Subject: Aircraft for our parcel trial

Hello,

We run the delivery trials of a national post office. We need a battery quadcopter that takes one parcel from a sorting office to a village branch, leaves it on the ground and flies home. We would buy 20 a year. They are working aircraft at a middle price, and our own mechanics will repair them with ordinary tools.

The parcel is our standard carton, 266 × 206 × 134 mm, with up to 2 kg in it. With that load the aircraft must be able to hover for 24 minutes. Take-off mass must stay under 16 kg with the parcel, and the span over the turning propellers under 2.1 m, because the landing yards are small.

One person loads it. The parcel is let go on command, and a power failure must never drop it. If the aircraft is dead on the ground, we still want to get the parcel off. Whatever holds the parcel should bear 60 N, three times its weight.

It travels in a van. The largest packed piece has to fit a shelf space 600 mm wide, 500 mm deep and 800 mm high; anything else may be up to 900 mm long. The crew gets it ready with one hex key, and must not be able to put it together wrongly. Batteries are changed between flights without tools.

The yards are level and paved. A normal landing puts up to 3 g on the aircraft with its parcel. One side's share of that, about 200 N, can land on one end of one foot. Now and then it will come down at 1 m/s, and it should fly again afterwards. It will stand in rain showers.

It finds its way by satellite, measures its height over the last few metres, and obeys a pilot's radio at any time. Someone walking up to it must be able to lock the rotors.

Regards,
Head of delivery trials

# The design

**Lift for 24 minutes**

Everything starts with the hover. I set a budget of 10.5 kg for the aircraft with its carrier and an empty carton. Adding up the pieces in aluminium and nylon gives about 12.0 kg, so I size for 14.0 kg with the parcel, or 137 N.

Four propellers of 710 mm sweep 1.58 m². The ideal hover power is 137^1.5 / √(2 × 1.225 × 1.58), about 820 W. With 58% of the battery's power reaching the air, that is 1,400 W, and 24 minutes take 560 Wh. Two six-cell packs of 16 Ah in series hold 44.4 V × 16 Ah = 710 Wh, so a fifth remains. Propellers of 560 mm would make a more compact machine, but need 1,400 × 710/560 = 1,780 W, and 24 minutes would empty the packs completely. I keep the large ones.

Packs in parallel would halve the voltage and double the current. At full thrust the series pair gives 84 A, which suits a 90 A connector and a 100 A fuse; 168 A would not.

Each motor gives 66 N at full power, 264 N in all, or 1.9 times the weight. In hover a rotor turns at about 2,450 rpm and needs 1.1 N m, against 1.4 rated. Full thrust needs 2.2 N m, which is all of the motor's peak, so it is for gusts and short climbs. The propellers sit directly on flat outrunners, with no reducer. Each motor turns on two 15 mm bore bearings.

The motors stand on a 1,200 mm diagonal. Neighbouring discs then pass about 137 mm apart, and the span is 1.9 m. The arms rise 7 degrees, and the inner blade tips pass about 30 mm higher than the canopy's top. The rotors lean inward with them, at a cost of 0.7% of the lift.

**Arms that come off, and go back only one way**

Folding arms would leave no loose pieces. But an arm is 487 mm long. Folded straight back from a front root, 120 mm ahead of the centre, it ends 367 mm behind it. With the nose at 206 mm the body would be 573 mm deep, and the shelf allows 500; turned sideways, its 535 mm across the skids is too deep as well. So the arms pull off.

Each arm slides on a 30 mm stub and is held by one finger-turned lock pin. Two set screws, turned with the hex key, take out the play. A 3 mm dowel in the stub enters a keyway in the arm's sleeve, 45 degrees to one side of the underside. Clockwise and anticlockwise arms have it on opposite sides, so an arm seats and pins only upright and on a root of its own hand. The power and signal connector mates in the same push.

The arm is a 38 × 1.5 mm tube of 6061. Carbon tube would be lighter, but the mass limit has room, and aluminium costs less. Stress does not decide the size: 66 N at 381 mm gives 25 N m where the tube begins, or 17 MPa. Vibration does. I estimate the first arm mode at 46 Hz, above the hover speed of 41 Hz but below the 57 Hz of full power. A strong climb passes through it, so bells and propellers must be balanced together.

The speed controllers lie in the arm tips, on aluminium tongues that carry their heat to the sleeve and the rotor's wash. The supply and signal leads run inside the tubes, with spare turns so that a controller can be drawn out.

**Two plates and the things between them**

The arm roots and leg sockets are screwed between two 2 mm plates, 40 mm apart. The power board lies in that gap, and the flight controller stands on dampers on top. At 20 a year, plates cut by laser need no tooling. For the same reason the canopy, nose and lower shell are sintered PA12, 1.5 mm thick, and most metal fittings are turned or milled.

The packs slide on rails under the lower plate and leave through a tail door with two thumb screws. A strap and hand plugs complete the change.

The compass and satellite receiver sit on a mast, 270 mm above the power board. The telemetry antenna has its own dome at the rear, with the rotor-lock button on the front of it. A range finder looks down from the nose. Rain that enters the two roof vents falls into a gutter, which lets it off beyond the plates towards drains in the belly.

**Holding the parcel without power**

An electromagnet is the simplest release, and it drops the load when the power fails. I use two hooks, closed like tongs by a servo through two links. When shut, the crank stands 5 degrees past dead centre with a link on a stop, and the load presses it further onto that stop. A key through the cover opens the hooks by hand.

The loaded carrier weighs about 30 N. With friction of 0.3 at the hooks' tips, 24 mm below their axles, opening takes 0.3 × 30 × 24/18 × 11 = 132 N mm. The servo is rated at 650 N mm; the rest is for dirt and the squeezed pads, whose force on the hooks has still to be measured and added to this sum.

The carton lies in a sheet-metal carrier with 141 mm of height inside. A stop under the deck leaves the carton 2 mm to rise behind a 6 mm kerb on one side, and a turning catch closes the other. To load, one person slides the carrier under the open hooks and lifts. Two conical pegs find their holes from 7 mm aside, a sensor sees the carrier, and the hooks shut.

**Coming down**

The legs splay 19.5 degrees to a 510 mm track, so they straddle the 272 mm carrier. With 200 N on one end of a skid, the lever to the tee is 157 mm. The 16 × 1 mm tube has a section modulus of 166 mm³ and sees 190 MPa. 6061-T6 would hold at 276, but the skid is the landing's spring, so I take 7075-T6, which yields near 500. The 22 × 1 mm leg sees about 160 MPa across its upper bolt hole, where 6061 would still hold at 276.

The carrier hangs only 15 mm above the ground, so the gear has to be stiff. The tees clear the ground by 1.5 mm; after that the legs and plates take the blow. At 1 m/s I estimate 20 g and 320 MPa in the lower plate beside the sockets, so that plate is 7075-T6 as well. The top plate, in 6061, comes to about 250 MPa of its 276, under a tenth to spare on an estimate, so it must become 7075-T6 too. The loaded carrier pulls 20 × 30 = 600 N on its hooks, which, like the holder, have to be worked out for that. If the skids slide freely, the legs see about 385 MPa at their sockets, and in 6061 they would bend; grip on the paving lowers that. So the legs are 7075-T6 like the skids, 385 MPa against nearly 500. Before release they and the plates must be proved at 1 m/s with the skids sliding.

**Building and servicing it**

Roots, sockets, the board and the power plugs on it go on the lower plate while the frame is open. The top plate then closes it, and tray, legs, arms, belly shell and holder follow. The canopy's leads lie in loops, so it can be lifted 150 mm and unplugged. Propellers, packs and the carrier go on last. A motor comes off without its controller; two holes under the arm's tip lead to its screws.

**What each request gets**

- Carton and 2 kg: the carton fits, met, 206 × 134 mm in 208 × 136. The 60 N on the carrier, hooks and holder is to be tested.
- 24 minutes of hover: 560 of 710 Wh by calculation, 620 with the parachute, to be tested.
- Under 16 kg: about 14.0 kg estimated, up to 15.0 with the parachute, to be weighed. My own budget is missed by 1.5 kg, and by up to 2.5 with the parachute; it has to be raised.
- Span under 2.1 m: met, 1.9 m.
- Shelf space: met, 535 × 420 × 689 mm without arms. An arm with its propeller turned along it is 796 mm long.
- One hex key, no wrong assembly of the arms, batteries without tools: met.
- One-person loading, no drop without power, release by hand: met in the mechanism; the sensor's part, and turning the dead servo with the key, are to be tested. Release on command isn't shown without the pads' force.
- 3 g landing: skids and legs hold by calculation; sockets and plates are to be tested.
- 1 m/s landing: the legs hold by calculation even if the skids slide freely, 385 MPa against nearly 500; legs and plates are to be tested that way. The top plate must become 7075-T6; hooks and holder aren't shown.
- Rain: to be tested.
- Satellite, height and radio: fitted, to be tested in flight.
- Rotor lock: fitted, to be tested on the ground, with the rotors first stopped by radio.
- Middle price: not costed; the parts have still to be priced.
- Repair with ordinary tools: met for screwed parts; glued arms and welded carriers are replaced whole. Rebalancing a rotor has to be worked out.

Three weak spots remain open. The carrier is dropped with the parcel, so the branch has to send it back; the post office must still be asked whether it can. The arms have no fuses of their own, so a short in one blows the main fuse and the aircraft falls. Before release it must get a parachute of at most 1 kg with its own battery and trigger, and tests of its way past the antennas and of the lowest opening height, below which nobody may stand underneath. Its place, its lines' hold on the frame and its trigger have still to be worked out. Until then the need for a slowed fall is missed, and the model lacks this parachute. At 15.0 kg, 24 minutes of hover take 560 × (15/14)^1.5, about 620 Wh, so an eighth of the packs remains. And the arm mode lies inside the rotors' speed range; moving it above 57 Hz takes an arm (57/46)² = 1.5 times as stiff, and heavier. The 7 mm antenna mast has a mode in the same band. Both must be stiffened before release, and the mass and hover time worked out again.

design.py (build123d, millimetres) builds the pieces and their assembly, and ends with product, the parts list, where each made piece names the folder of its shop programs. Its other words: bodies: what moves as one, the first standing still; joins: how the copies of a body hold; joints: a tree, each at 0 in the pose drawn; holds_by: the pair that keeps a setting, or hand, or load; stops: copies that meet at the end of a range; loops: pins that close a linkage; followers: pushed along until they touch; cables: drawn only; order: each copy with the way it comes from, and how far; show: about six seconds of the product at work; comes_out: pulls right out; carries: the load of its use; yearly: how many are made in a year; spec: the ratings, loads, sizes and flows of such a product; drives: what moves each axis; tools: tool points with their payload; balances: it walks, flies, swims or balances. Part 1 of 3:

FILE: design.py
"""Postal quadcopter: four direct-drive rotors, two skids, and a parcel carrier on a servo-driven latch."""
import functools
import math
from collections import namedtuple

from build123d import *

# The nose points to -y. Left and right are the aircraft's own, so its left side is +x.

SIDES = (-1, 1)
UP, DOWN, FORE, AFT, LEFT, RIGHT = (0, 0, 1), (0, 0, -1), (0, -1, 0), (0, 1, 0), (1, 0, 0), (-1, 0, 0)
LOW = (Align.CENTER, Align.CENTER, Align.MIN)
LEAD = 0.5  # lead-in chamfers
CLEAR = {3: 3.4, 4: 4.5, 5: 5.1}  # clearance holes
CORE = {3: 2.5, 4: 3.3, 5: 4.2}  # tap drills
PILOT = 2.3  # for 2.9 tapping screws in nylon

# Body
BELLY_Z, HALF_WIDTH, NOSE_Y, TAIL_Y = 274, 137, -206, 190
NOSE_HALF, TAIL_HALF, FRONT_CORNER_Y, REAR_CORNER_Y = 56, 104, -118, 127
CHIN, NOSE_TIP, BROW, CREST, RIDGE, TAIL_TOP = (-196, BELLY_Z), (-205, 336), (-168, 386), (-108, 410), (85, 403), (TAIL_Y, 384)  # side view, (y, z)
BLEND, WALL, GAP, LIP_H = 14, 1.5, 0.4, 16  # wall and lip
SEAM_Z, SPLIT_Z, SKIRT_Y = 380, 356, 104
CHEEK_X, CHEEK_TOP_X, CHEEK_TOP_Z, CHEEK_R = 57, 108, 368, 30
CHEEK_KNEE_Z = 351
ARM_HOLE = 41
VENT_X, VENT_Y, VENT = 40, 72, (48, 11)
GUTTER_HALF, GUTTER_W, GUTTER_Z, GUTTER_FALL, GUTTER_LIP, GUTTER_T, GUTTER_TOP, GUTTER_POST_X = 129, 20, 395, 3, 3.5, 1.2, 402.7, (-118, -80, 0, 80, 118)
DRAINS = [(126 * s, 80) for s in SIDES]
CHEEK_SCREW_AT, CHEEK_SCREW_PITCH, CHEEK_SCREW_Z = 54, 88, 285  # their middle, along the cheek from the body's front corner
AERIAL_BAR, AERIAL_EYES, AERIAL_OFF = (96, 8, 7), (-8, 8, 24), 9
CLIP_X, CLIP_W, CLIP_T, RIB_X = 45, 12, 8, 22  # clips and ribs
SKIRT_LUGS = [(132 * s, y) for s in SIDES for y in (-40, 60)]  # screwed from below
NOSE_LUGS = [(38 * s, -189.5) for s in SIDES]
LUG, LUG_H, DOUBLER_D, DOUBLER_T = 9, 11, 90, 4
KNOB_X, KNOB_Y, KNOB_Z, POST_H = 82, 160, 394, 15
DOOR_HALF, DOOR_Z0, DOOR_Z1, DOOR_LAP, DOOR_KNOB_X, DOOR_KNOB_Z, DOOR_BOSS = 92.5, 279, 328, 4, 72, 337, 4

# Centre frame
PLATE_T, PLATE_GAP, PLATE_HALF, PLATE_DIAGONAL = 2, 40, 126, 161
ROOT_R, ROOT_Z = 133, 351  # middle of an arm root
LOWER_Z, UPPER_Z = ROOT_Z - PLATE_GAP / 2, ROOT_Z + PLATE_GAP / 2  # inner faces of the plates
DECK_Z = UPPER_Z + PLATE_T
PLATE_SPACERS = [(62 * sx, 116 * sy) for sy in SIDES for sx in SIDES]
TRAY_DROP, TRAY_HALF, TRAY_FRONT, TRAY_REAR = 50, 107, -106, 131
TRAY_Z = LOWER_Z - PLATE_T - TRAY_DROP  # its top face
STOP_Y, GUIDE_X, STRAP_Y = -98, 98.5, 92
TRAY_SPACERS = [(x * s, y) for x, y in ((40, STOP_Y), (GUIDE_X, -50), (GUIDE_X, STRAP_Y)) for s in SIDES]
TUB_SCREWS = [(100 * s, y) for y in (-92, 124) for s in SIDES]
BUMPER_D, BUMPER_BORE, BUMPER_L, BUMPER_UP = 14.3, 7.9, 28, 19
PACK, PACK_X, RAIL, RAIL_BEVEL, RAIL_X, FOAM_X, FOAM_T = (90, 220, 43), 46, (12, 210, 1), 60, (8, 84), 36, 8
STRAP_W, STRAP_T, STRAP_UP, STRAP_EYE = 12, 1.2, 4, 8.2
RIBBON_X, RIBBON_W, RIBBON_T, RIBBON_LOOP = 64, 14, 0.5, (42, 21)
SIGNAL_WAY_R, SIGNAL_WAY_D = 76, 12
PACK_Y, PACK_Z = STOP_Y + BUMPER_D / 2 + PACK[1] / 2, TRAY_Z + RAIL[2]

# Arms; lengths run along the arm's axis
RISE = 7
AZIMUTHS = (225, 135, 45, 315)  # front right, rear right, rear left, front left
FLANGE_D, FLANGE_T, FLANGE_X, ROOT_SCREW_Y = 56, 9, 19, 13
STUB_D, STUB_BORE, STUB_END, STUB_PLAY, NECK_D = 30, 24, 94, 0.08, 36
TUBE_D, TUBE_WALL, TUBE_L = 38, 1.5, 368
SPIGOT_D, SPIGOT_L, SLEEVE_BORE, RIVET_X, RIVET_HOLE = TUBE_D - 2 * TUBE_WALL - 0.3, 35, 32, 18, 3.3
SLEEVE_X, SLEEVE_L, TIP_L = 36, 60, 54
TUBE_X = SLEEVE_X + SLEEVE_L
TIP_X = TUBE_X + TUBE_L
PIN_X, PIN_D, PIN_HEAD_D, PIN_HEAD_H, PIN_THREAD = 32, 5, 9, 21, 6.5
GRUB_X, GRUB_DIP, GRUB_L = (36, 52), 20, 4
KEY_X, KEY_D, KEY_L, KEY_TURN, KEY_FIT, KEYWAY_W = 10, 3, 6, 45, 0.02, 3.2  # to one side of the underside for each hand of rotor
MATE_X, HOLDER_STEP, PLUG_HOLDER_L, COLUMN_W, GUIDE_FLANGE, BUNG_PLAY = 67.5, 68, 15, 8.6, (28, 2), 0.3  # the arm's connector, from the sleeve's mouth
MOTOR_X, MOTOR_H = 13, 34  # motor's seat, from the start of the tip sleeve
SADDLE_SCREW_X, SEAT_H, ACCESS_D, LEAD_X, LEAD_HOLE = (5, 27), 16.2, 8, 45, 9
PHASE_D, PHASES = 2.4, [(0.95, -1.65), (-1.9, 0), (0.95, 1.65)]  # the motor's leads in their grommet
SIDE_SCREW_X, CAP_SCREW_X, CAP_PLUG, CAP_DOME = (8, 28), 49.5, 9, 5
MOUNT_D, MOUNT_T, KEEL_W, KEEL_X0, KEEL_X1, KEEL_R = 50, 4, 14, -13, 21, 3
TONGUE_X0, TONGUE_STEP, TONGUE_X1, TONGUE_D, TONGUE_TOP, CHANNEL_W = -64, 2, 34, SLEEVE_BORE - 0.06, 4, 18
ESC, ESC_X, ESC_H, ESC_PITCH, ESC_TAP, ESC_SINK = (58, 22, 11), -33, -10, 44, 6, 8

# Motors and propellers
BELL_D, BELL_Z0, BELL_Z1, MOTOR_TALL, BASE_D, BASE_T = 100, 10, 27, 30, 64, 7
MOTOR_PCD, PROP_PCD, PROP_PILOT = 40, 23, 10
STATOR_D, STATOR_BORE, STACK_Z, STACK_H, SLOTS, POLES, AIR_GAP, MAGNET_T = 90, 66, 14, 8, 36, 42, 0.4, 2.6
SHAFT_D, BEARING_D, BEARING_W, BEARING_Z = 15, 24, 5, (3, 17)  # 6802 bearings
HUB_D, HUB_H, HUB_BOSS, PROP_HUB_H, CLAMP_D, CLAMP_T = 36, 9, 6, 8, 34, 2.5
PROP_PITCH, PROP_STEEPEST = 234, 20
BLADE = [(12, 24, 5.6), (35, 29, 5.6), (65, 43, 5.4), (100, 55, 5), (140, 60, 4.5), (180, 58, 4), (220, 52, 3.4), (260, 44, 2.8), (295, 36, 2.3), (330, 25, 1.7), (355, 12, 1)]  # radius, chord, thickness
PROP_TURNS, PROP_HANDS = (170, 80, 170, 80), (1, -1, 1, -1)  # 1: anticlockwise from above

# Landing gear; leg lengths run along the leg from the skid's axis
TRACK, SPLAY, SKID_D, SKID_L, CAP_D, CAP_Y, LEG_D, GEAR_WALL = 510, 19.5, 16, 356, 25, 175, 22, 1
LEG_FOOT, LEG_TOP, SOCKET_MOUTH, SOCKET_BOLT, TEE_BOLT = 11, 333, 278, 288, 30
BOSS_D, BOSS_L, TEE_H, TEE_D, TEE_L, TEE_PLAY = 27, 40, 42, 22, 36, 0.2
TEE_W, TEE_WAIST, TEE_SHOULDER, TEE_BLEND = 28, 5, 12, 10
SOCKET_W, SOCKET_X, SOCKET_KNEE_Z, SOCKET_SCREW_X, SOCKET_SCREW_Y = 28, 101, 346, (107, 119), 8
SOCKET_WINDOW, SOCKET_WINDOW_X, SOCKET_R, SOCKET_RELIEF, SOCKET_PLAY = (24, 24), 116, 5.5, 8, 0.1

# Antennas
MAST_Y, FOOT_D, FOOT_TOP, FOOT_SHOULDER, MAST_D, MAST_GRIP = -74, 14, 462, 1.5, 7, 20
PUCK_D, PUCK_H, PUCK_Z = 85, 15, 610
SEAT_D, SEAT_T, SEAT_HUB_D, SEAT_HUB_H = 34, 3, 13, 10
SEAT_SCREWS, FOOT_SCREWS = [(11 * s, -6) for s in SIDES], [(3.6 * s, 0) for s in SIDES]  # with the mast's cross screws they set the compass's heading
MAST_SCREW_IN, SNUG = 5, 3.1  # from the mast's ends; a close hole for M3
GROMMET_X, GROMMET_HOLE, INLINE_Z, INLINE_L = 16, 10, 472, 44
DOME_Y, DOME_R, DOME_TOP, DOME_FLAT, DOME_WALL, DOME_SCREW_X, BUTTON_TILT = 149, 29, 424, 9, 2, 22, 42
DOME_CROWN, ROD_STUD = 6, 13
ROD_D, ROD_TOP, ROD_HOLE, PLANE_R, PLANE_REACH, PLANE_T, PLANE_KEY = 15, 689, 6.5, 27, 38, 2, 7

# Electronics
BOARD_AF, BOARD_T, BOARD_LIFT = 110, 1.6, 8
BOARD_Z = LOWER_Z + BOARD_LIFT
BOARD_SCREWS = [(47 * sx, 22 * sy) for sy in SIDES for sx in SIDES]
XT60_R, XT60_PITCH, XT60, XT90_Y, XT90_PITCH, XT90, PLUG_L = 46, 7.2, (17.5, 15.6, 8.4), 37, 10.9, (28, 21, 10.4), 16
SMALL_X, SMALL_Y, SMALL_H, FEED_H, VH_PITCH = 42, 8, 10, 16, 3.96
FEED_SOCKETS, SENSE_SOCKET = [(SMALL_X * s, -SMALL_Y) for s in SIDES], (-SMALL_X, SMALL_Y)  # pack voltage and sensing take plugs of different families
PILOT_BOX, DAMPER_H, DAMPER_AT = (44, 82, 16), 8, (15, 32)
RADIO, RECEIVER, REGULATOR, RADIO_AT, RECEIVER_Y, RECEIVER_PORT_X, REGULATOR_X = (30, 53, 13), (47, 26, 13), (24, 50, 12), (-38, 98), -105, 10, 76
LIDAR, LIDAR_Y, LIDAR_PITCH, LIDAR_BOSS = (35, 19, 12), -172, 44, 9
BELLY_WAYS = [(37, -115), (0, -115), (-37, -115)]  # servo, hook switch, carrier sensor
FUSE, FUSE_Y, FUSE_SCREW_X, FUSE_TAP = (60, 24, 22), 138, 24, 6  # holder for a MIDI link (ISO 8820-5 SF30, M5 studs 30 apart); its screws lie outboard of the studs

# Carrier
BOX_W, BOX_D, BOX_H, BOX_Y, BOX_Z, BOX_T = 272, 212, 203, -35, 15, 1
NOTCH_W, NOTCH_H, BAND_H, KERB_H, LAP_H, CORNER_L, CORNER_H = 68, 12, 61, 7, 14, 27, 12
PAN_D, PAN_RELIEF = BOX_D - 2 * BOX_T, 3
BOX_DECK_Z = BOX_Z + BOX_H - BAND_H
BRIDGE_T, BRIDGE_TOP, BRIDGE_L, BRIDGE_SLOPE, BRIDGE_FOOT = 1, 40, 196, 65, 14
LINING = (36, 144, 2)  # the bridge's doubler
STOOL_X, STOOL_TOP, STOOL_L, STOOL_H = 75, 36, 30, 54
CATCH_Z, CATCH_W, CATCH_T, CATCH_DOWN, CATCH_UP, CATCH_SHOULDER = 16, 24, 2.5, 45, 16, 5  # above the deck, on the left side
CARTON_STOP, CARTON_STOP_X = (30, 50, 5), -113
CARTON, CARTON_SEAM, CARTON_SLIT, CARTON_SLIT_Z = (266, 206, 134), 12, (42, 2), 61

# Release, about the crank's axis
CRANK_Z, CRANK_R, PAST_CENTRE, RELEASE_TURN, OPEN_STOP = 246, 11, 5, 70, 75
LINK_L, LINK_W, LINK_T, LINK_EYE, STOP = 25, 8, 2.5, 4.1, (14, 15)
HOOK_T, HOOK_UP, HOOK_DOWN, BUSH_D, BUSH_FIT, AXLE_D, AXLE_L = 4, 18, 24, 8, 0.03, 4, 20
HOOK_SEAT, HOOK_NOSE, HOOK_RAMP = 4.5, 8.5, 1.5
HOOK_EYE = 1  # the link's screw stands outboard of the hook's axle, so the open linkage stays short of its dead point
CRANK_PIN = (CRANK_R * math.cos(math.radians(PAST_CENTRE)), -CRANK_R * math.sin(math.radians(PAST_CENTRE)))
HOOK_Y = CRANK_PIN[0] + math.sqrt(LINK_L**2 - CRANK_PIN[1] ** 2) - HOOK_EYE
BRIDGE_H = CRANK_Z - HOOK_UP - HOOK_DOWN + LINING[2] + BRIDGE_T - BOX_DECK_Z - BOX_T
PEG_Y, PEG_D, PEG_H, PEG_LAND, PEG_TIP, SLOT_W, SLOT_END, LATCH_PLAY = 16, 16, 11, 2.5, 2, 18, 64, 0.8
SOLE_Z, SOLE_TOP = -HOOK_UP - HOOK_DOWN + LINING[2] + BRIDGE_T + LATCH_PLAY, -22
PAD_D, PAD_H, PAD_SQUEEZE, BRACE_W, BRACE_WEB, BRACE_T = 16, 8, 1, 18, 8, 4
PAD_Z = BOX_DECK_Z + BOX_T + STOOL_H - PAD_SQUEEZE + PAD_H - CRANK_Z  # its seat
SENSOR_X, SENSOR_D, SENSOR_L, SENSOR_WAY_Z = 7, 8, 16, -16
HANGER_H, HANGER_SQUARE, SPIDER_W, SPIDER_T = 12, 120, 16, 4.5
SPIDER_Z = TRAY_Z - PLATE_T - HANGER_H - SPIDER_T - CRANK_Z  # its underside
HANGERS = [(sx * HANGER_SQUARE / 2, sy * HANGER_SQUARE / 2) for sy in SIDES for sx in SIDES]
HOLDER_HALF, HOLDER_FRONT, HOLDER_BACK, HOLDER_WALL, SOLE_HALF, COVER_T = 54, -9, 14.6, 3, 24, 3
COVER_SCREWS = [(y * s, z) for y, z in ((48, 10.5), (16, -30)) for s in SIDES]
SERVO, SERVO_UP, SERVO_AXIS, SERVO_EARS, SERVO_EAR_T, SERVO_PITCH = (40.4, 20, 36.7), 10, 10.1, 54.5, 2.5, (49.5, 10)  # standard servo
SERVO_MID, SERVO_LEAD = SERVO[0] / 2 - SERVO_AXIS, (5, 4)
SERVO_SCREWS = [(SERVO_MID + sy * SERVO_PITCH[0] / 2, sz * SERVO_PITCH[1] / 2) for sy in SIDES for sz in SIDES]
SWITCH, SWITCH_PITCH, SWITCH_Y, SWITCH_Z = (5.8, 6.5, 12.8), 6.5, -HOOK_Y - 10.3, -1.5
SWITCH_SCREWS = [(SWITCH_Y, SWITCH_Z + s * SWITCH_PITCH / 2) for s in SIDES]
PLUNGER_D, PLUNGER_TRAVEL, SWITCH_SET = 1.6, 0.8, 2


# ---------------------------------------------------------------- shared features

Bore = namedtuple("Bore", "at along d depth tap tap_depth ream sink", defaults=(0, 0, 0, 0))


def sin(degrees):
    return math.sin(math.radians(degrees))


def cos(degrees):
    return math.cos(math.radians(degrees))


def tan(degrees):
    return math.tan(math.radians(degrees))


def facing(at, way):
    """A place whose z points along way."""
    return Location(Plane(Vector(at), z_dir=Vector(way)))


def point(place, *at):
    return tuple((place * Pos(*at)).position)


def heading(place, *way):
    return tuple(Vector(point(place, *way)) - place.position)


def rod(at, way, d, length, mode=Mode.ADD):
    with Locations(facing(at, way)):
        Cylinder(d / 2, length, align=LOW, mode=mode)


def slab(xs, ys, zs, mode=Mode.ADD):
    with Locations([(sum(xs) / 2, sum(ys) / 2, sum(zs) / 2)]):
        Box(*(abs(b - a) for a, b in (xs, ys, zs)), mode=mode)


def tapped(at, way, size, depth, drilled=None):
    return Bore(at, way, CORE[size], drilled or depth + 2, size, depth)


def drill(bores):
    for bore in bores:
        start = Vector(bore.at) - Vector(bore.along)
        rod(start, bore.along, bore.ream or bore.d, bore.depth + 1, Mode.SUBTRACT)
        if bore.tap:
            rod(start, bore.along, bore.tap, bore.tap_depth + 1, Mode.SUBTRACT)
        if bore.sink:
            with Locations(facing(bore.at, bore.along)):
                Cone(bore.sink / 2, 0, bore.sink / 2, align=LOW, mode=Mode.SUBTRACT)


def turned(profile, axis=Axis.Z):
    """A solid of revolution from (along, radius) corners."""
    with BuildPart() as solid:
        with BuildSketch(Plane.XZ):
            Polygon(*(profile if axis == Axis.X else [(r, z) for z, r in profile]), align=None)
        revolve(axis=axis)
    return solid.part


def square(pcd):
    return [(pcd / 2 * cos(a), pcd / 2 * sin(a)) for a in (45, 135, 225, 315)]


def windows(rows):
    """Round-cornered openings (x, y, width, height) in the open sketch, on both sides of x = 0."""
    for x, y, w, h in rows:
        with Locations(*{(x, y), (-x, y)}):
            RectangleRounded(w, h, min(8, 0.4 * min(w, h)), mode=Mode.SUBTRACT)


def holes(places, d):
    with Locations(*places):
        Circle(d / 2, mode=Mode.SUBTRACT)


# ---------------------------------------------------------------- places

ARMS = [Rot(0, 0, a) * Pos(ROOT_R, 0, ROOT_Z) * Rot(0, -RISE, 0) for a in AZIMUTHS]
SLEEVES = [arm * Pos(SLEEVE_X, 0, 0) for arm in ARMS]
TIPS = [arm * Pos(TIP_X, 0, 0) for arm in ARMS]
MOTORS = [tip * Pos(MOTOR_X, 0, MOTOR_H) for tip in TIPS]
ROTORS = [motor * Rot(0, 0, turn) for motor, turn in zip(MOTORS, PROP_TURNS)]
HALVES = [Rot(0, 0, 0), Rot(0, 0, 180)]
LEG = Pos(TRACK / 2, 0, CAP_D / 2) * Rot(0, -SPLAY, 0)
LEGS = [half * LEG for half in HALVES]
HOLDER = Pos(0, BOX_Y, CRANK_Z)
CARRIER = Pos(0, BOX_Y, BOX_Z)
SERVO_PLACE = HOLDER * Location(Plane((HOLDER_BACK, 0, 0), x_dir=(0, -1, 0), z_dir=(-1, 0, 0)))
ACROSS = Location(Plane.YZ)  # flat pieces of the release lie in this plane


def root_screws(side):
    """Where a root's screws pass the upper (1) or lower (-1) plate, level, from the root's middle."""
    return [(s * FLANGE_X / cos(RISE) - side * PLATE_GAP / 2 * tan(RISE), t * ROOT_SCREW_Y) for s in SIDES for t in SIDES]


def plate_screws(side):
    roots = [point(Rot(0, 0, a), ROOT_R + x, y, 0)[:2] for a in AZIMUTHS for x, y in root_screws(side)]
    return roots + [(s * x, t * SOCKET_SCREW_Y) for s in SIDES for x in SOCKET_SCREW_X for t in SIDES] + PLATE_SPACERS


def on_skin(a, b, y=None, z=None, x=0):
    """A place on the facet from a to b of the side view, with z pointing out of the body."""
    share = (y - a[0]) / (b[0] - a[0]) if z is None else (z - a[1]) / (b[1] - a[1])
    at = (x, a[0] + share * (b[0] - a[0]), a[1] + share * (b[1] - a[1]))
    return Location(Plane(at, x_dir=(1, 0, 0), z_dir=(0, a[1] - b[1], b[0] - a[0])))


BROW_SCREW, SEAM_SCREW = on_skin(BROW, CREST, y=-160), on_skin(NOSE_TIP, BROW, z=373)
GROMMET = on_skin(CREST, RIDGE, y=MAST_Y, x=GROMMET_X)
DOME_SEAT = on_skin(RIDGE, TAIL_TOP, y=DOME_Y)
DOME_Z = DOME_SEAT.position.Z
BUTTON = facing((0, 0, 3), (0, -cos(BUTTON_TILT), sin(BUTTON_TILT))) * Pos(0, 0, DOME_R + 1.5)  # on the dome
KNOBS = [(s * KNOB_X, KNOB_Y) for s in SIDES]
CHEEK_WAY = Vector(NOSE_HALF - HALF_WIDTH, NOSE_Y - FRONT_CORNER_Y, 0).normalized()
CHEEK_MIDDLE = Vector(HALF_WIDTH, FRONT_CORNER_Y, CHEEK_SCREW_Z) + CHEEK_WAY * CHEEK_SCREW_AT
CHEEKS = [Location(Plane((s * CHEEK_MIDDLE.X, CHEEK_MIDDLE.Y, CHEEK_SCREW_Z), x_dir=(s * CHEEK_WAY.X, CHEEK_WAY.Y, 0), z_dir=(-s * CHEEK_WAY.Y, CHEEK_WAY.X, 0))) for s in SIDES]  # x toward the nose, z outward
CHEEK_SCREWS = [cheek * Pos(s * CHEEK_SCREW_PITCH / 2, 0, 0) for cheek in CHEEKS for s in SIDES]
AERIAL_HOLDERS = [cheek * Pos(0, 0, -2 * WALL - GAP) for cheek in CHEEKS]
DOOR_KNOBS = [facing((s * DOOR_KNOB_X, TAIL_Y, DOOR_KNOB_Z), (0, 1, 0)) for s in SIDES]



@functools.cache
def body_core():
    """The faceted body, one blend radius under its skin."""
    plan = [(NOSE_HALF, NOSE_Y), (HALF_WIDTH, FRONT_CORNER_Y), (HALF_WIDTH, REAR_CORNER_Y), (TAIL_HALF, TAIL_Y)]
    below = (2 * CHIN[0] - NOSE_TIP[0], 2 * CHIN[1] - NOSE_TIP[1])
    with BuildPart() as core:
        with BuildSketch(Plane.XY.offset(BELLY_Z - BLEND)):
            Polygon(*plan, *[(-x, y) for x, y in plan[::-1]], align=None)
            offset(amount=-BLEND, kind=Kind.INTERSECTION)
        extrude(amount=CREST[1] - below[1])
        with BuildSketch(Plane.YZ):
            Polygon(below, (TAIL_Y, below[1]), TAIL_TOP, RIDGE, CREST, BROW, NOSE_TIP, align=None)
            offset(amount=-BLEND, kind=Kind.INTERSECTION)
        extrude(amount=HALF_WIDTH, both=True, mode=Mode.INTERSECT)
    return core.part


@functools.cache
def skin(depth=0.0, floor=0.0):
    """The body's outer form, or the form that lies depth inside it, from floor above the belly."""
    with BuildPart() as form:
        add(body_core())
        offset(amount=BLEND - depth, kind=Kind.ARC)
        split(bisect_by=Plane.XY.offset(BELLY_Z + floor))
    return form.part


@functools.cache
def tub_zone(grow=0.0):
    """Where the lower shell shows: the two cheeks and the tail."""
    with BuildPart() as zone:
        with BuildSketch(Plane.XZ.offset(SKIRT_Y - grow)) as cheek:
            Polygon((CHEEK_X, 250), (160, 250), (160, SPLIT_Z), (CHEEK_TOP_X, SPLIT_Z), (CHEEK_TOP_X, CHEEK_TOP_Z), (CHEEK_X, CHEEK_KNEE_Z), align=None)
            fillet(cheek.vertices().group_by(Axis.X)[0].sort_by(Axis.Y)[-1], CHEEK_R)
            if grow:
                offset(amount=grow, kind=Kind.INTERSECTION)
            mirror(about=Plane.YZ)
        extrude(amount=120)
        slab((-160, 160), (SKIRT_Y - grow, 220), (250, SPLIT_Z + grow))
    return zone.part


def nose_zone(grow, mode):
    slab((-CHEEK_TOP_X + 4 - grow, CHEEK_TOP_X - 4 + grow), (-220, -SKIRT_Y), (250, SEAM_Z + grow), mode)


def arm_holes():
    for arm in ARMS:
        rod(arm.position, heading(arm, 1, 0, 0), ARM_HOLE, 100, Mode.SUBTRACT)


def screw_hole(place, d, depth):
    rod(point(place, 0, 0, 1), heading(place, *DOWN), d, depth + 1, Mode.SUBTRACT)


def lug_blocks(places, size, height, mode=Mode.ADD):
    """Blocks that stand on the belly and run out through the skin."""
    for x, y in places:
        dx, dy = (0, -LUG / 2) if y < -SKIRT_Y else (math.copysign(LUG / 2, x), 0)
        with Locations((x + dx, y + dy, BELLY_Z + WALL)):
            Box(size + 2 * abs(dx), size + 2 * abs(dy), height, align=LOW, mode=mode)


def lugs(places):
    """On a shell's inside, each with a hole for an M3 insert."""
    with BuildPart() as blocks:
        lug_blocks(places, LUG, LUG_H)
        add(skin(WALL / 2), mode=Mode.INTERSECT)
        drill([Bore((x, y, BELLY_Z + WALL), UP, 4, 6) for x, y in places])
    return blocks.part


def gutter():
    """Hangs under both roof vents and lets the rain off beyond the plates' edges."""
    def fall(low, high):
        Polygon(*[(x, GUTTER_Z - GUTTER_FALL * abs(x) / GUTTER_HALF + z) for z, way in ((low, 1), (high, -1)) for x in (-GUTTER_HALF, 0, GUTTER_HALF)[::way]], align=None)

    middle = Plane.XZ.offset(-VENT_Y)
    with BuildPart() as trough:
        with BuildSketch(middle):
            fall(-GUTTER_T, GUTTER_LIP)
        extrude(amount=GUTTER_W / 2, both=True)
        for x in GUTTER_POST_X:
            slab((x - 3, x + 3), (VENT_Y - GUTTER_W / 2, VENT_Y + GUTTER_W / 2), (GUTTER_Z, GUTTER_TOP))
        with BuildSketch(middle):
            fall(0, 20)
        extrude(amount=GUTTER_W / 2 - GUTTER_T, both=True, mode=Mode.SUBTRACT)
    return trough.part


def make_canopy():
    with BuildPart() as doubler:  # under the antenna dome
        add(skin(WALL / 2))
        rod(DOME_SEAT.position, heading(DOME_SEAT, *DOWN), DOUBLER_D, DOUBLER_T, Mode.INTERSECT)
    with BuildPart() as canopy:
        add(skin())
        add(skin(WALL, -1), mode=Mode.SUBTRACT)
        add([doubler.part, lugs(SKIRT_LUGS)])
        add(tub_zone(GAP), mode=Mode.SUBTRACT)
        nose_zone(GAP, Mode.SUBTRACT)
        arm_holes()
        with BuildSketch(Plane.YZ):  # slots for the leg sockets
            with Locations((0, BELLY_Z)):
                RectangleRounded(SOCKET_W + 2, 2 * (UPPER_Z - BELLY_Z), 4)
        extrude(amount=HALF_WIDTH + 1, both=True, mode=Mode.SUBTRACT)
        for x, y in KNOBS:
            rod((x, y, DECK_Z + POST_H), UP, 14, KNOB_Z - DECK_Z - POST_H)
            rod((x, y, DECK_Z + POST_H), DOWN, 16, 5, Mode.SUBTRACT)
            rod((x, y, KNOB_Z), DOWN, CLEAR[4], 10, Mode.SUBTRACT)
        with BuildSketch(Plane.XY.offset(SEAM_Z)):
            with Locations(*[(s * VENT_X, VENT_Y) for s in SIDES]):
                SlotOverall(*VENT)
            with Locations((0, MAST_Y)):
                Circle(FOOT_D / 2 + 0.5)
        extrude(amount=40, mode=Mode.SUBTRACT)
        add(gutter())
        screw_hole(GROMMET, GROMMET_HOLE, 3)
        screw_hole(DOME_SEAT, 34, DOUBLER_T + 1)
        for s in SIDES:
            screw_hole(DOME_SEAT * Pos(s * DOME_SCREW_X, 0, 0), 3.2, DOUBLER_T + 1)
            screw_hole(Pos(s * CLIP_X, 0, 0) * BROW_SCREW, 3.2, 3)
    return canopy.part


def make_nose():
    with BuildPart() as rib:
        add(skin(WALL / 2))
        slab((-WALL, WALL), (-220, -SKIRT_Y), (BELLY_Z + LIP_H + 2, SEAM_Z - 2), Mode.INTERSECT)
        add(skin(WALL + CLIP_T, -1), mode=Mode.SUBTRACT)
    with BuildPart() as nose:
        add(skin())
        add(skin(WALL, -1), mode=Mode.SUBTRACT)
        nose_zone(0, Mode.INTERSECT)
        add(tub_zone(GAP), mode=Mode.SUBTRACT)
        with Locations(*[(s * RIB_X, 0, 0) for s in SIDES]):
            add(rib.part)
        add(lugs(NOSE_LUGS))
        for s in SIDES:
            screw_hole(Pos(s * CLIP_X, 0, 0) * SEAM_SCREW, 3.2, 3)
    return nose.part


def make_seam_clip():
    with BuildPart() as clip:
        add(skin(WALL))
        slab((-CLIP_W / 2, CLIP_W / 2), (-200, -151), (364, 400), Mode.INTERSECT)
        add(skin(WALL + CLIP_T, -1), mode=Mode.SUBTRACT)
        for place in (BROW_SCREW, SEAM_SCREW):
            screw_hole(place, PILOT, 10.5)
    return clip.part


def make_lower_shell():
    floor = BELLY_Z + WALL
    with BuildPart() as walls:
        add(skin())
        add(tub_zone(), mode=Mode.INTERSECT)
    with BuildPart() as upper_room:
        add(skin(WALL, LIP_H))
    with BuildPart() as bays:  # the lip runs round behind each lug
        lug_blocks(SKIRT_LUGS + NOSE_LUGS, LUG + 2 * GAP + 4 * WALL, LIP_H - WALL)
        add(skin(WALL + 2 * GAP), mode=Mode.INTERSECT)
    with BuildPart() as tub:
        add(skin(WALL + GAP))  # the lip that the canopy and the nose lap over
        slab((-160, 160), (-220, 220), (BELLY_Z, BELLY_Z + LIP_H), Mode.INTERSECT)
        add(walls.part)
        add(upper_room.part, mode=Mode.SUBTRACT)
        add(skin(2 * WALL + GAP, WALL), mode=Mode.SUBTRACT)
        arm_holes()
        add(bays.part)
        lug_blocks(SKIRT_LUGS + NOSE_LUGS, LUG + 2 * GAP, LIP_H, Mode.SUBTRACT)
        slab((-DOOR_HALF, DOOR_HALF), (TAIL_Y - 12, TAIL_Y + 1), (DOOR_Z0, DOOR_Z1), Mode.SUBTRACT)
        for place in DOOR_KNOBS:
            rod(point(place, 0, 0, -1), heading(place, *DOWN), 11, 9)
            screw_hole(place, 5, 11)
        for place in CHEEK_SCREWS:
            screw_hole(place, 3.2, 2 * WALL + 2 * GAP)
        for x, y in TUB_SCREWS:
            rod((x, y, floor), UP, 10, TRAY_Z - PLATE_T - floor)
        for s in SIDES:
            rod((s * LIDAR_PITCH / 2, LIDAR_Y, floor), UP, 7, LIDAR_BOSS)
            rod((s * LIDAR_PITCH / 2, LIDAR_Y, floor + LIDAR_BOSS), DOWN, PILOT, LIDAR_BOSS - 0.5, Mode.SUBTRACT)
        with BuildSketch(Plane.XY.offset(BELLY_Z)):  # openings in the belly
            for places, d in ((TUB_SCREWS + SKIRT_LUGS + NOSE_LUGS, CLEAR[3]), (TRAY_SPACERS + [(x, BOX_Y + y) for x, y in HANGERS], 10), (BELLY_WAYS, GROMMET_HOLE), (DRAINS, 5)):
                with Locations(*places):
                    Circle(d / 2)
            with Locations((0, LIDAR_Y)):
                RectangleRounded(LIDAR[0] - 3, LIDAR[1] - 3, 5)
            with Locations((0, -140)), GridLocations(14, 0, 9, 1):  # cooling air inlets
                SlotOverall(26, 6, rotation=90)
        extrude(amount=TRAY_Z - PLATE_T - BELLY_Z, mode=Mode.SUBTRACT)
    return tub.part


def make_aerial_holder():  # behind each cheek; the two hold the receiver's aerials square to each other, clear of plates and packs
    with BuildPart() as holder:
        Box(*AERIAL_BAR, align=(Align.CENTER, Align.CENTER, Align.MAX))
        slab((-CHEEK_SCREW_PITCH / 2 + 4, CHEEK_SCREW_PITCH / 2 - 4), (-AERIAL_BAR[1], AERIAL_BAR[1]), (-AERIAL_BAR[2] + 2.5, 0), Mode.SUBTRACT)
        for x in AERIAL_EYES:
            rod((x - 2, 0, -AERIAL_OFF), LEFT, 5.5, 4)
            rod((x - 2, 0, -AERIAL_OFF), LEFT, 2, 4, Mode.SUBTRACT)
        drill([Bore((s * CHEEK_SCREW_PITCH / 2, 0, 0), DOWN, PILOT, AERIAL_BAR[2]) for s in SIDES])
    return holder.part


def make_battery_door():
    mid, high = (DOOR_Z0 + DOOR_Z1) / 2, DOOR_Z1 - DOOR_Z0
    top, bottom = DOOR_KNOB_Z + 9, DOOR_Z0 - DOOR_LAP
    with BuildPart() as door:
        with BuildSketch(Plane.XZ):
            with Locations((0, (top + bottom) / 2)):
                RectangleRounded(2 * (DOOR_HALF + DOOR_LAP), top - bottom, 5)
        extrude(amount=-2)
        with BuildSketch(Plane.XZ):  # the rim that locates it
            with Locations((0, mid)):
                RectangleRounded(2 * DOOR_HALF - 0.6, high - 0.6, 3)
                RectangleRounded(2 * DOOR_HALF - 4.6, high - 4.6, 1, mode=Mode.SUBTRACT)
        extrude(amount=4)
        for s in SIDES:
            rod((s * DOOR_KNOB_X, 0, DOOR_KNOB_Z), (0, 1, 0), 14, DOOR_BOSS)
            rod((s * DOOR_KNOB_X, 0, DOOR_KNOB_Z), (0, 1, 0), CLEAR[4], DOOR_BOSS, Mode.SUBTRACT)
    return door.part



def plate_outline():
    near = PLATE_DIAGONAL * math.sqrt(2) - PLATE_HALF
    return [point(Rot(0, 0, a), x, y, 0)[:2] for a in (0, 90, 180, 270) for x, y in ((PLATE_HALF, near), (near, PLATE_HALF))]


def make_lower_plate():
    with BuildPart() as plate:
        with BuildSketch() as face:
            Polygon(*plate_outline(), align=None)
            fillet(face.vertices(), 6)
            Circle(28, mode=Mode.SUBTRACT)
            windows([(76, 0, 28, 56), (0, -74, 44, 40), (0, 74, 44, 40)])  # the diagonals stay wide: they carry the arms
            holes(plate_screws(-1) + TRAY_SPACERS, CLEAR[4])
            holes(BOARD_SCREWS, CLEAR[3])
        extrude(amount=PLATE_T)
    return plate.part


def make_top_plate():
    with BuildPart() as plate:
        with BuildSketch() as face:
            Polygon(*plate_outline(), align=None)
            for s in SIDES:  # ears for the canopy posts
                with Locations((s * KNOB_X, (PLATE_HALF + KNOB_Y) / 2)):
                    Rectangle(18, KNOB_Y - PLATE_HALF + 18)
            with Locations((0, (PLATE_HALF + FUSE_Y) / 2)):  # tab for the fuse
                Rectangle(FUSE[0] + 2, FUSE_Y - PLATE_HALF + FUSE[1] + 2)
            fillet(face.vertices(), 5)
            windows([(SMALL_X + 2, 0, 22, 44), (104, 44, 26, 34), (104, -44, 26, 34), (0, 84, 30, 62)])
            with PolarLocations(SIGNAL_WAY_R, 4, 45):  # ways for the arms' signal leads
                Circle(SIGNAL_WAY_D / 2, mode=Mode.SUBTRACT)
            holes(plate_screws(1) + KNOBS, CLEAR[4])
            holes([(x, MAST_Y + y) for x, y in FOOT_SCREWS], SNUG)
            holes([(s * FUSE_SCREW_X, FUSE_Y) for s in SIDES], CLEAR[3])
        extrude(amount=PLATE_T)
    return plate.part


SUNK_HEAD = 6.72  # ISO 10642 M3, flush under the battery packs
CLINCH_HOLE, CLINCH_SHANK = 4.2, 0.9
TRAY_BORES = [Bore((x, y, PLATE_T), DOWN, CLINCH_HOLE, PLATE_T + 2) for x, y in TUB_SCREWS] + [Bore((x, BOX_Y + y, PLATE_T), DOWN, CLEAR[3], PLATE_T + 2, sink=SUNK_HEAD) for x, y in HANGERS]


def make_battery_tray():
    with BuildPart() as tray:
        with BuildSketch():
            with Locations((0, (TRAY_FRONT + TRAY_REAR) / 2)):
                RectangleRounded(2 * TRAY_HALF, TRAY_REAR - TRAY_FRONT, 6)
            windows([(PACK_X, y, 58, long) for y, long in ((-58, 48), (-6, 40), (57, 42), (112, 22))])  # between the rails
            holes(TRAY_SPACERS, CLEAR[4])
        extrude(amount=PLATE_T)
        drill(TRAY_BORES)
    return tray.part


def bevelled_strip(wide, long, high, bevel_high):
    with BuildPart() as strip:
        with BuildSketch(Plane.YZ):
            heel = [(long / 2, high - bevel_high)] if bevel_high < high else []
            Polygon((-long / 2, 0), (long / 2, 0), *heel, (long / 2 - bevel_high * tan(RAIL_BEVEL), high), (-long / 2, high), align=None)
        extrude(amount=wide / 2, both=True)
    return strip.part


def make_battery_rail():  # the packs slide on these
    return bevelled_strip(*RAIL, RAIL[2])


def make_pack_cushion():  # drawn free; it presses on a pack and leaves it 3.8 to swell under the plate's screw heads
    return bevelled_strip(*RAIL[:2], FOAM_T, FOAM_T - 2)


# ---------------------------------------------------------------- arms

PIN_BORE = Bore((SLEEVE_X + PIN_X, 0, STUB_D / 2), DOWN, PIN_D + 0.3, STUB_D + 2)
KEY_WAYS = {hand: Vector(0, hand * sin(KEY_TURN), -cos(KEY_TURN)) for hand in SIDES}
KEY_BORES = [Bore(tuple(Vector(SLEEVE_X + KEY_X, 0, 0) + way * STUB_D / 2), tuple(-way), KEY_D - 0.2, 6, ream=KEY_D - KEY_FIT) for way in KEY_WAYS.values()]
ROOT_TAP, ROOT_DRILL = 7.2, 8.4
LEVEL = Rot(0, RISE, 0)  # the plates' directions, as an arm sees them


def make_arm_root():
    outer, inner, stub = FLANGE_X + FLANGE_T / 2, FLANGE_X - FLANGE_T / 2, (STUB_D - STUB_PLAY) / 2
    flange, tube, bore = FLANGE_D / 2, STUB_D / 2, STUB_BORE / 2
    with BuildPart() as root:
        add(turned([(-outer, bore + LEAD), (-outer, flange), (-inner, flange), (-inner, tube), (inner, tube), (inner, flange), (outer, flange), (outer, NECK_D / 2),
                    (SLEEVE_X, NECK_D / 2), (SLEEVE_X, stub), (STUB_END - LEAD, stub), (STUB_END, stub - LEAD), (STUB_END, bore + LEAD), (STUB_END - LEAD, bore), (-outer + LEAD, bore)], Axis.X))
        for side in SIDES:  # flats for the plates, which set the arm's rise
            with Locations(LEVEL * Pos(0, 0, side * (PLATE_GAP / 2 + 10))):
                Box(2 * SLEEVE_X, FLANGE_D, 20, mode=Mode.SUBTRACT)
            drill([tapped(point(LEVEL, x, y, side * PLATE_GAP / 2), heading(LEVEL, 0, 0, -side), 4, ROOT_TAP, ROOT_DRILL) for x, y in root_screws(side)])
        drill([PIN_BORE, *KEY_BORES])
    return root.part


def make_lead_guide():
    """Fills the stub's end: its column sheathes the lock pin, the leads pass on either side, and its nose holds the arm's socket."""
    body, end, back = (STUB_BORE - BUNG_PLAY) / 2, STUB_END - SLEEVE_X, MATE_X - XT60[0]
    start, flange = PIN_X - COLUMN_W / 2 - 2, end + GUIDE_FLANGE[1]
    with BuildPart() as guide:
        add(turned([(start, 0), (start, body - 1), (start + 1, body), (end, body), (end, GUIDE_FLANGE[0] / 2), (flange, GUIDE_FLANGE[0] / 2), (flange, body - 1), (MATE_X - 1, body - 1),
                    (MATE_X, body - 2), (MATE_X, 0)], Axis.X))
        for s in SIDES:
            slab((start, back - 2), (s * COLUMN_W / 2, s * STUB_BORE), (-STUB_BORE, STUB_BORE), Mode.SUBTRACT)
        slab((PIN_X + COLUMN_W / 2, back), (1 - XT60[1] / 2, XT60[1] / 2 - 1), (0.6 - XT60[2] / 2, XT60[2] / 2 - 0.6), Mode.SUBTRACT)
        slab((back, MATE_X), (-XT60[1] / 2 - 0.1, XT60[1] / 2 + 0.1), (-XT60[2] / 2 - 0.1, XT60[2] / 2 + 0.1), Mode.SUBTRACT)
        rod((PIN_X, 0, -STUB_BORE), UP, PIN_D + 0.8, 2 * STUB_BORE, Mode.SUBTRACT)
    return guide.part


def make_plug_holder():
    """Closes the root sleeve and holds the arm's plug, which mates as the arm goes home."""
    outer, end = (SLEEVE_BORE - BUNG_PLAY) / 2, HOLDER_STEP + PLUG_HOLDER_L
    with BuildPart() as holder:
        add(turned([(HOLDER_STEP, 0), (HOLDER_STEP, outer - 1), (HOLDER_STEP + 1, outer), (end, outer), (end, outer - WALL), (HOLDER_STEP + 2, outer - WALL), (HOLDER_STEP + 2, 0)], Axis.X))
        keyed(XT60[1] + 2 * WALL, XT60[2] + 2 * WALL, HOLDER_STEP, PLUG_HOLDER_L)
        keyed(XT60[1] + 0.2, XT60[2] + 0.2, HOLDER_STEP, PLUG_HOLDER_L, Mode.SUBTRACT)
        rod((SLEEVE_L + RIVET_X, 0, -SLEEVE_BORE), UP, 5, SLEEVE_BORE - 10, Mode.SUBTRACT)
    return holder.part


GRUB_WAY = (0, -cos(GRUB_DIP), -sin(GRUB_DIP))
SLEEVE_BORES = [Bore((PIN_X, 0, TUBE_D / 2), DOWN, CLEAR[5], 8), tapped((PIN_X, 0, -TUBE_D / 2), UP, 5, 7), Bore((SLEEVE_L + RIVET_X, 0, -SPIGOT_D / 2), UP, RIVET_HOLE, 4),
                *[tapped(tuple(Vector(x, 0, 0) + Vector(GRUB_WAY) * TUBE_D / 2), tuple(-Vector(GRUB_WAY)), 4, 7) for x in GRUB_X]]


def sleeve_profile(collar, collar_bore):
    """Collar from x = 0, then the spigot that is bonded into the tube, and pinned by a rivet or a screw."""
    outer, spigot, mouth, bore, end = TUBE_D / 2, SPIGOT_D / 2, collar_bore / 2, SLEEVE_BORE / 2, collar + SPIGOT_L
    step = [(HOLDER_STEP + bore - mouth, bore), (HOLDER_STEP, mouth)] if mouth < bore else []
    return [(0, mouth + LEAD), (0, outer - LEAD), (LEAD, outer), (collar, outer), (collar, spigot), (end - LEAD, spigot), (end, spigot - LEAD), (end, bore + LEAD), (end - LEAD, bore), *step, (LEAD, mouth)]


def root_sleeve(hand):
    with BuildPart() as sleeve:
        add(turned(sleeve_profile(SLEEVE_L, STUB_D), Axis.X))
        drill(SLEEVE_BORES)
        with BuildSketch(Plane((0, 0, 0), x_dir=LEFT, z_dir=KEY_WAYS[hand])):  # it takes the key of its own hand only, and only upright
            SlotCenterToCenter(2 * (KEY_X + LEAD), KEYWAY_W)
        extrude(amount=TUBE_D, mode=Mode.SUBTRACT)
    return sleeve.part


def make_root_sleeve():  # under an anticlockwise rotor
    return root_sleeve(1)


def make_root_sleeve_cw():
    return root_sleeve(-1)


def make_lock_pin():  # the head is knurled
    head, shank = PIN_HEAD_D / 2, PIN_D / 2
    with BuildPart() as pin:
        add(turned([(-TUBE_D, 0), (-TUBE_D, shank - LEAD), (LEAD - TUBE_D, shank), (0, shank), (0, head), (PIN_HEAD_H - 1, head), (PIN_HEAD_H, head - 1), (PIN_HEAD_H, 0)]))
    return pin.part


TUBE_BORES = [Bore((x, 0, -TUBE_D / 2), UP, RIVET_HOLE, 4) for x in (RIVET_X, TUBE_L - RIVET_X)]


def tube(d, wall, start, end, way, bores=()):
    with BuildPart() as piece:
        rod(Vector(way) * start, way, d, end - start)
        rod(Vector(way) * start, way, d - 2 * wall, end - start, Mode.SUBTRACT)
        drill(bores)
    return piece.part


def make_arm_tube():
    return tube(TUBE_D, TUBE_WALL, 0, TUBE_L, (1, 0, 0), TUBE_BORES)


TIP_BORES = [Bore((LEAD_X, 0, TUBE_D / 2), DOWN, LEAD_HOLE, 8), Bore((CAP_SCREW_X, TUBE_D / 2, 0), (0, -1, 0), CLEAR[3], 6), Bore((-RIVET_X, 0, -SPIGOT_D / 2), UP, RIVET_HOLE, 4),
             *[Bore((x, s * TUBE_D / 2, 0), (0, -s, 0), CLEAR[3], 6) for x in SIDE_SCREW_X for s in SIDES]]


def make_tip_sleeve():
    with BuildPart() as sleeve:
        add(turned([(TIP_L - x, r) for x, r in sleeve_profile(TIP_L, SLEEVE_BORE)], Axis.X))
        drill(TIP_BORES)
        for x in SADDLE_SCREW_X:  # the driver's hole below, and a flat seat for the screw's head inside
            rod((x, 0, -TUBE_D / 2), UP, ACCESS_D, TUBE_D / 2 + SEAT_H, Mode.SUBTRACT)
            rod((x, 0, 0), UP, CLEAR[4], TUBE_D, Mode.SUBTRACT)
    return sleeve.part


def make_tip_cap():
    outer, plug, room = TUBE_D / 2, (SLEEVE_BORE - GAP) / 2, SLEEVE_BORE / 2 - 2
    with BuildPart() as cap:
        with BuildSketch(Plane.XZ):
            with BuildLine():
                Polyline((1, 0), (1, room), (-CAP_PLUG, room), (-CAP_PLUG, plug - LEAD), (LEAD - CAP_PLUG, plug), (0, plug), (0, outer), (1.5, outer))
                TangentArc((CAP_DOME, 0), (1.5, outer), tangent=(0, 1))
                Line((CAP_DOME, 0), (1, 0))
            make_face()
        revolve(axis=Axis.X)
        slab((-CAP_PLUG, 1), (room - 5, room + 1), (-4, 4))  # boss for its screw
        slab((-CAP_PLUG, LEAD_X + LEAD_HOLE / 2 + 1 - TIP_L), (-6, 6), (10, outer), Mode.SUBTRACT)  # way for the motor leads
        rod((CAP_SCREW_X - TIP_L, outer, 0), (0, -1, 0), PILOT, 12, Mode.SUBTRACT)
    return cap.part


def make_lead_grommet():  # drawn free; squeezed in its hole, it seals round each of the three leads
    with BuildPart() as seal:
        add(grommet(LEAD_HOLE + 0.8, 0, 0.5, 4, 1.5))
        drill([Bore((x, y, 1.5), DOWN, PHASE_D, 8) for x, y in PHASES])
    return seal.part


def make_motor_plate():
    with BuildPart() as plate:
        rod((0, 0, MOTOR_H), DOWN, MOUNT_D, MOUNT_T)
        with BuildSketch(Plane.XY.offset(MOTOR_H - MOUNT_T)):
            with Locations(((KEEL_X0 + KEEL_X1) / 2, 0)):
                RectangleRounded(KEEL_X1 - KEEL_X0, KEEL_W, KEEL_R)
        extrude(amount=-TUBE_D / 2)
        rod((-MOUNT_D, 0, 0), (1, 0, 0), TUBE_D, 2 * MOUNT_D, Mode.SUBTRACT)  # saddle
        drill([Bore((x, y, MOTOR_H), DOWN, CLEAR[4], MOUNT_T + 1) for x, y in square(MOTOR_PCD)])
        drill([tapped((x - MOTOR_X, 0, MOTOR_H), DOWN, 4, MOTOR_H) for x in SADDLE_SCREW_X])
    return plate.part


ESC_SCREW_X = [ESC_X + s * ESC_PITCH / 2 for s in SIDES]
TONGUE_BORES = [*[tapped((x, s * SLEEVE_BORE / 2, 0), (0, -s, 0), 3, 8.5, 9.5) for x in SIDE_SCREW_X for s in SIDES],
                *[Bore((x, 0, -SLEEVE_BORE / 2), UP, CLEAR[3], 8, sink=ESC_SINK) for x in ESC_SCREW_X],
                tapped((-RIVET_X, 0, -SLEEVE_BORE / 2), UP, 3, 7.5),  # the tube's screw draws the back onto the bore
                *[Bore((x, 0, ESC_H), DOWN, ACCESS_D, 10) for x in SADDLE_SCREW_X]]  # the saddle screws pass, so a motor comes off alone


def make_controller_tongue():  # its turned back lies in the sleeve's bore, in thermal paste, and takes the controller's heat out into the rotor's wash
    outer = TONGUE_D / 2
    with BuildPart() as tongue:
        add(turned([(TONGUE_X0, 0), (TONGUE_X0, outer - LEAD), (TONGUE_X0 + LEAD, outer), (TONGUE_X1, outer), (TONGUE_X1, 0)], Axis.X))
        slab((TONGUE_X0, TONGUE_X1), (-TONGUE_D, TONGUE_D), (TONGUE_TOP, TONGUE_D), Mode.SUBTRACT)
        slab((TONGUE_X0, TONGUE_STEP), (-TONGUE_D, TONGUE_D), (ESC_H, TONGUE_D), Mode.SUBTRACT)
        slab((TONGUE_X0, TONGUE_X1), (-CHANNEL_W / 2, CHANNEL_W / 2), (ESC_H, TONGUE_D), Mode.SUBTRACT)
        drill(TONGUE_BORES)
    return tongue.part

def make_speed_controller():  # its heat spreader is its underside
    with BuildPart() as unit:
        Box(*ESC, align=LOW)
        chamfer(unit.edges().filter_by(Axis.X).group_by(Axis.Z)[-1], 1.5)
        for s in SIDES:
            rod((s * ESC_PITCH / 2, 0, 0), UP, 3, ESC_TAP, Mode.SUBTRACT)
    return unit.part


# ---------------------------------------------------------------- motors and propellers

LEAD_OUT = LEAD_X - MOTOR_X


def make_motor_base():
    with BuildPart() as base:
        Cylinder(BASE_D / 2, BASE_T, align=LOW)
        chamfer(base.edges().group_by(Axis.Z)[0], 2.5)
        with Locations((LEAD_OUT, 0, 0)):
            Box(8, 12, BASE_T + 2, align=LOW)  # where the three leads leave
        with BuildSketch(Plane.XY.offset(STACK_Z + 1)):  # spider that carries the stator
            Circle(STATOR_BORE / 2)
            with PolarLocations(23, 6):
                Circle(7, mode=Mode.SUBTRACT)
        extrude(amount=4)
        Cylinder(BEARING_D / 2 + 3, BEARING_Z[1] + BEARING_W, align=LOW)
        Cylinder(BEARING_D / 2 - 1, MOTOR_TALL, align=LOW, mode=Mode.SUBTRACT)
        rod((0, 0, BEARING_Z[0] + BEARING_W), DOWN, BEARING_D, MOTOR_TALL, Mode.SUBTRACT)
        rod((0, 0, BEARING_Z[1]), UP, BEARING_D, MOTOR_TALL, Mode.SUBTRACT)
        for a in (90, 180, 270):
            rod((22 * cos(a), 22 * sin(a), 0), UP, 12, BASE_T, Mode.SUBTRACT)
        for x, y in square(MOTOR_PCD):
            rod((x, y, 0), UP, 4, BASE_T, Mode.SUBTRACT)
    return base.part


TOOTH_W, COIL_R0, COIL_R1 = 2.6, STATOR_BORE / 2 + 2.5, STATOR_D / 2 - 1.2


def make_motor_stator():
    with BuildPart() as stator:
        with BuildSketch(Plane.XY.offset(STACK_Z)):
            Circle(STATOR_D / 2)
            Circle(COIL_R1, mode=Mode.SUBTRACT)
            with PolarLocations(COIL_R1, SLOTS, 180 / SLOTS):
                Rectangle(4, 1.6, mode=Mode.SUBTRACT)
            Circle(COIL_R0)
            with PolarLocations((COIL_R0 + COIL_R1) / 2, SLOTS):
                Rectangle(COIL_R1 - COIL_R0 + 1, TOOTH_W)
            Circle(STATOR_BORE / 2, mode=Mode.SUBTRACT)
        extrude(amount=STACK_H)
    return stator.part


def make_motor_winding():
    middle = (COIL_R0 + COIL_R1) / 2
    with BuildPart() as winding:
        with Locations((0, 0, STACK_Z + STACK_H / 2)), PolarLocations(middle, SLOTS):
            Box(COIL_R1 - COIL_R0 - 0.6, TOOTH_W + 3, STACK_H + 4)
            Box(COIL_R1 - COIL_R0, TOOTH_W, STACK_H, mode=Mode.SUBTRACT)
        with BuildSketch(Plane.XY.offset(STACK_Z - 3)):  # the phase connections
            Circle(middle)
            Circle(middle - 2.5, mode=Mode.SUBTRACT)
        extrude(amount=1.5)
    return winding.part


def make_motor_bearing():
    with BuildPart() as bearing:
        Cylinder(BEARING_D / 2, BEARING_W, align=LOW)
        Cylinder(SHAFT_D / 2 + 0.02, BEARING_W, align=LOW, mode=Mode.SUBTRACT)
        with BuildSketch(Plane.XY, Plane.XY.offset(BEARING_W)):  # shields
            Circle(BEARING_D / 2 - 1.2)
            Circle(SHAFT_D / 2 + 1.4, mode=Mode.SUBTRACT)
        extrude(amount=0.4, both=True, mode=Mode.SUBTRACT)
    return bearing.part


YOKE_R = STATOR_D / 2 + AIR_GAP + MAGNET_T


def make_motor_bell():
    rim, hub, seat = BELL_D / 2, HUB_D / 2, BEARING_Z[1] + BEARING_W + 0.1
    with BuildPart() as bell:
        add(turned([(BEARING_Z[0] - 0.1, 0), (BEARING_Z[0] - 0.1, SHAFT_D / 2), (seat, SHAFT_D / 2), (seat, SHAFT_D / 2 + 1.2), (seat + 1, SHAFT_D / 2 + 1.2), (seat + 1, hub - 2),
                    (MOTOR_TALL - 2.5, hub), (BELL_Z1 - 2, YOKE_R), (BELL_Z0, YOKE_R), (BELL_Z0, rim - 1), (BELL_Z0 + 1, rim), (BELL_Z1 - 2, rim), (BELL_Z1, rim - 2),
                    (MOTOR_TALL, hub), (MOTOR_TALL, PROP_PILOT / 2), (MOTOR_TALL + 3, PROP_PILOT / 2), (MOTOR_TALL + 3, 0)]))
        with BuildSketch(Plane.XY.offset(BELL_Z1 - 3)):  # cooling windows
            with PolarLocations(35, 8):
                SlotOverall(19, 9, rotation=90)
        extrude(amount=8, mode=Mode.SUBTRACT)
        for x, y in square(PROP_PCD):
            rod((x, y, MOTOR_TALL), DOWN, 3, 6.4, Mode.SUBTRACT)
    return bell.part


def make_motor_magnets():
    with BuildPart() as magnets:
        with BuildSketch(Plane.XY.offset(STACK_Z - 2)):
            Circle(YOKE_R)
            Circle(YOKE_R - MAGNET_T, mode=Mode.SUBTRACT)
        extrude(amount=STACK_H + 3)
        with Locations((0, 0, STACK_Z - 1)), PolarLocations(YOKE_R - 1, POLES):
            Box(6, 1.4, STACK_H + 3, align=LOW, mode=Mode.SUBTRACT)
    return magnets.part


def make_motor_retainer():
    with BuildPart() as retainer:
        rod((0, 0, BEARING_Z[0] - 0.1), DOWN, SHAFT_D + 2.4, 1.2)
        rod((0, 0, BEARING_Z[0] - 0.1), DOWN, 7.6, 2.4)
    return retainer.part


HUB_BORES = [Bore((x, y, HUB_H), DOWN, CLEAR[3], HUB_H + 2) for x, y in square(PROP_PCD)]
HUB_RECESS, HUB_EYE, HUB_PLAY = 4, 5, 0.05


def make_propeller_hub():
    outer, boss, recess, top = HUB_D / 2, (PROP_PILOT - HUB_PLAY) / 2, (PROP_PILOT + HUB_PLAY) / 2, HUB_H + HUB_BOSS
    with BuildPart() as hub:
        add(turned([(HUB_RECESS, HUB_EYE / 2), (HUB_RECESS, recess), (LEAD, recess), (0, recess + LEAD), (0, outer - LEAD), (LEAD, outer), (HUB_H - LEAD, outer), (HUB_H, outer - LEAD),
                    (HUB_H, boss), (top - LEAD, boss), (top, boss - LEAD), (top, HUB_EYE / 2)]))
        drill(HUB_BORES)
    return hub.part


def make_clamp_plate():
    with BuildPart() as plate:
        with BuildSketch():
            Circle(CLAMP_D / 2)
            holes([(0, 0)], PROP_PILOT)
            holes(square(PROP_PCD), CLEAR[3])
        extrude(amount=CLAMP_T)
    return plate.part


def aerofoil(radius, chord, thickness, hand):
    """One cambered section of a blade, set to the propeller's pitch; it lies flat at the hub."""
    angle = min(math.degrees(math.atan(PROP_PITCH / (2 * math.pi * radius))), PROP_STEEPEST, (radius - BLADE[0][0]) ** 2 / 110)
    points = []
    for k in range(-7, 8):
        share = (1 - math.cos(k * math.pi / 7)) / 2
        height = math.sin(k * math.pi / 7) * thickness / 2 * (1.15 - 0.6 * share) + 0.03 * k + min(0.03 * chord, radius / 80) * (4 * share * (1 - share) - 0.7)
        ahead = chord * (0.42 - share)
        points.append(Vector(radius, hand * (ahead * cos(angle) - height * sin(angle)), PROP_HUB_H / 2 + ahead * sin(angle) + height * cos(angle)))
    return Wire([Edge.make_spline(points, parameters=list(range(15))), Edge.make_line(points[-1], points[0])])


def propeller(hand):
    blade = Solid.make_loft([aerofoil(*row, hand) for row in BLADE])
    with BuildPart() as prop:
        Cylinder(HUB_D / 2 + 1, PROP_HUB_H, align=LOW)
        with PolarLocations(0, 2):
            add(blade)
        drill([Bore((0, 0, PROP_HUB_H), DOWN, PROP_PILOT, PROP_HUB_H), *[Bore((x, y, PROP_HUB_H), DOWN, 3.2, PROP_HUB_H) for x, y in square(PROP_PCD)]])
    return prop.part


def make_propeller_ccw():
    return propeller(1)


def make_propeller_cw():
    return propeller(-1)


# ---------------------------------------------------------------- landing gear

def leg_edge(side, z):
    """The x of the leg socket's inner (-1) or outer (1) flank at a height."""
    return TRACK / 2 - (z - CAP_D / 2) * tan(SPLAY) + side * SOCKET_W / 2 / cos(SPLAY)


def cross_bore(at, across, d):
    return Bore((0, -across / 2, at), (0, 1, 0), d, across + 2)


SOCKET_BORES = [Bore(point(LEG, 0, -BOSS_D / 2, SOCKET_BOLT), (0, 1, 0), 4.1, BOSS_D + 2),
                *[tapped((x, t * SOCKET_SCREW_Y, z), way, 4, 11, 14) for z, way in ((UPPER_Z, DOWN), (LOWER_Z, UP)) for x in SOCKET_SCREW_X for t in SIDES]]


@functools.cache
def socket_outline():
    mouth = [point(LEG, s * SOCKET_W / 2, 0, SOCKET_MOUTH)[::2] for s in SIDES]
    with BuildSketch() as outline:
        Polygon((SOCKET_X, UPPER_Z), (SOCKET_X, LOWER_Z), (leg_edge(-1, LOWER_Z), LOWER_Z), *mouth, (leg_edge(1, SOCKET_KNEE_Z), SOCKET_KNEE_Z), (PLATE_HALF + 4, UPPER_Z), align=None)
        fillet(outline.vertices().sort_by_distance((leg_edge(1, SOCKET_KNEE_Z), SOCKET_KNEE_Z, 0))[0], 20)
        with Locations((SOCKET_WINDOW_X, ROOT_Z)):
            RectangleRounded(*SOCKET_WINDOW, SOCKET_R, mode=Mode.SUBTRACT)
    return outline.sketch
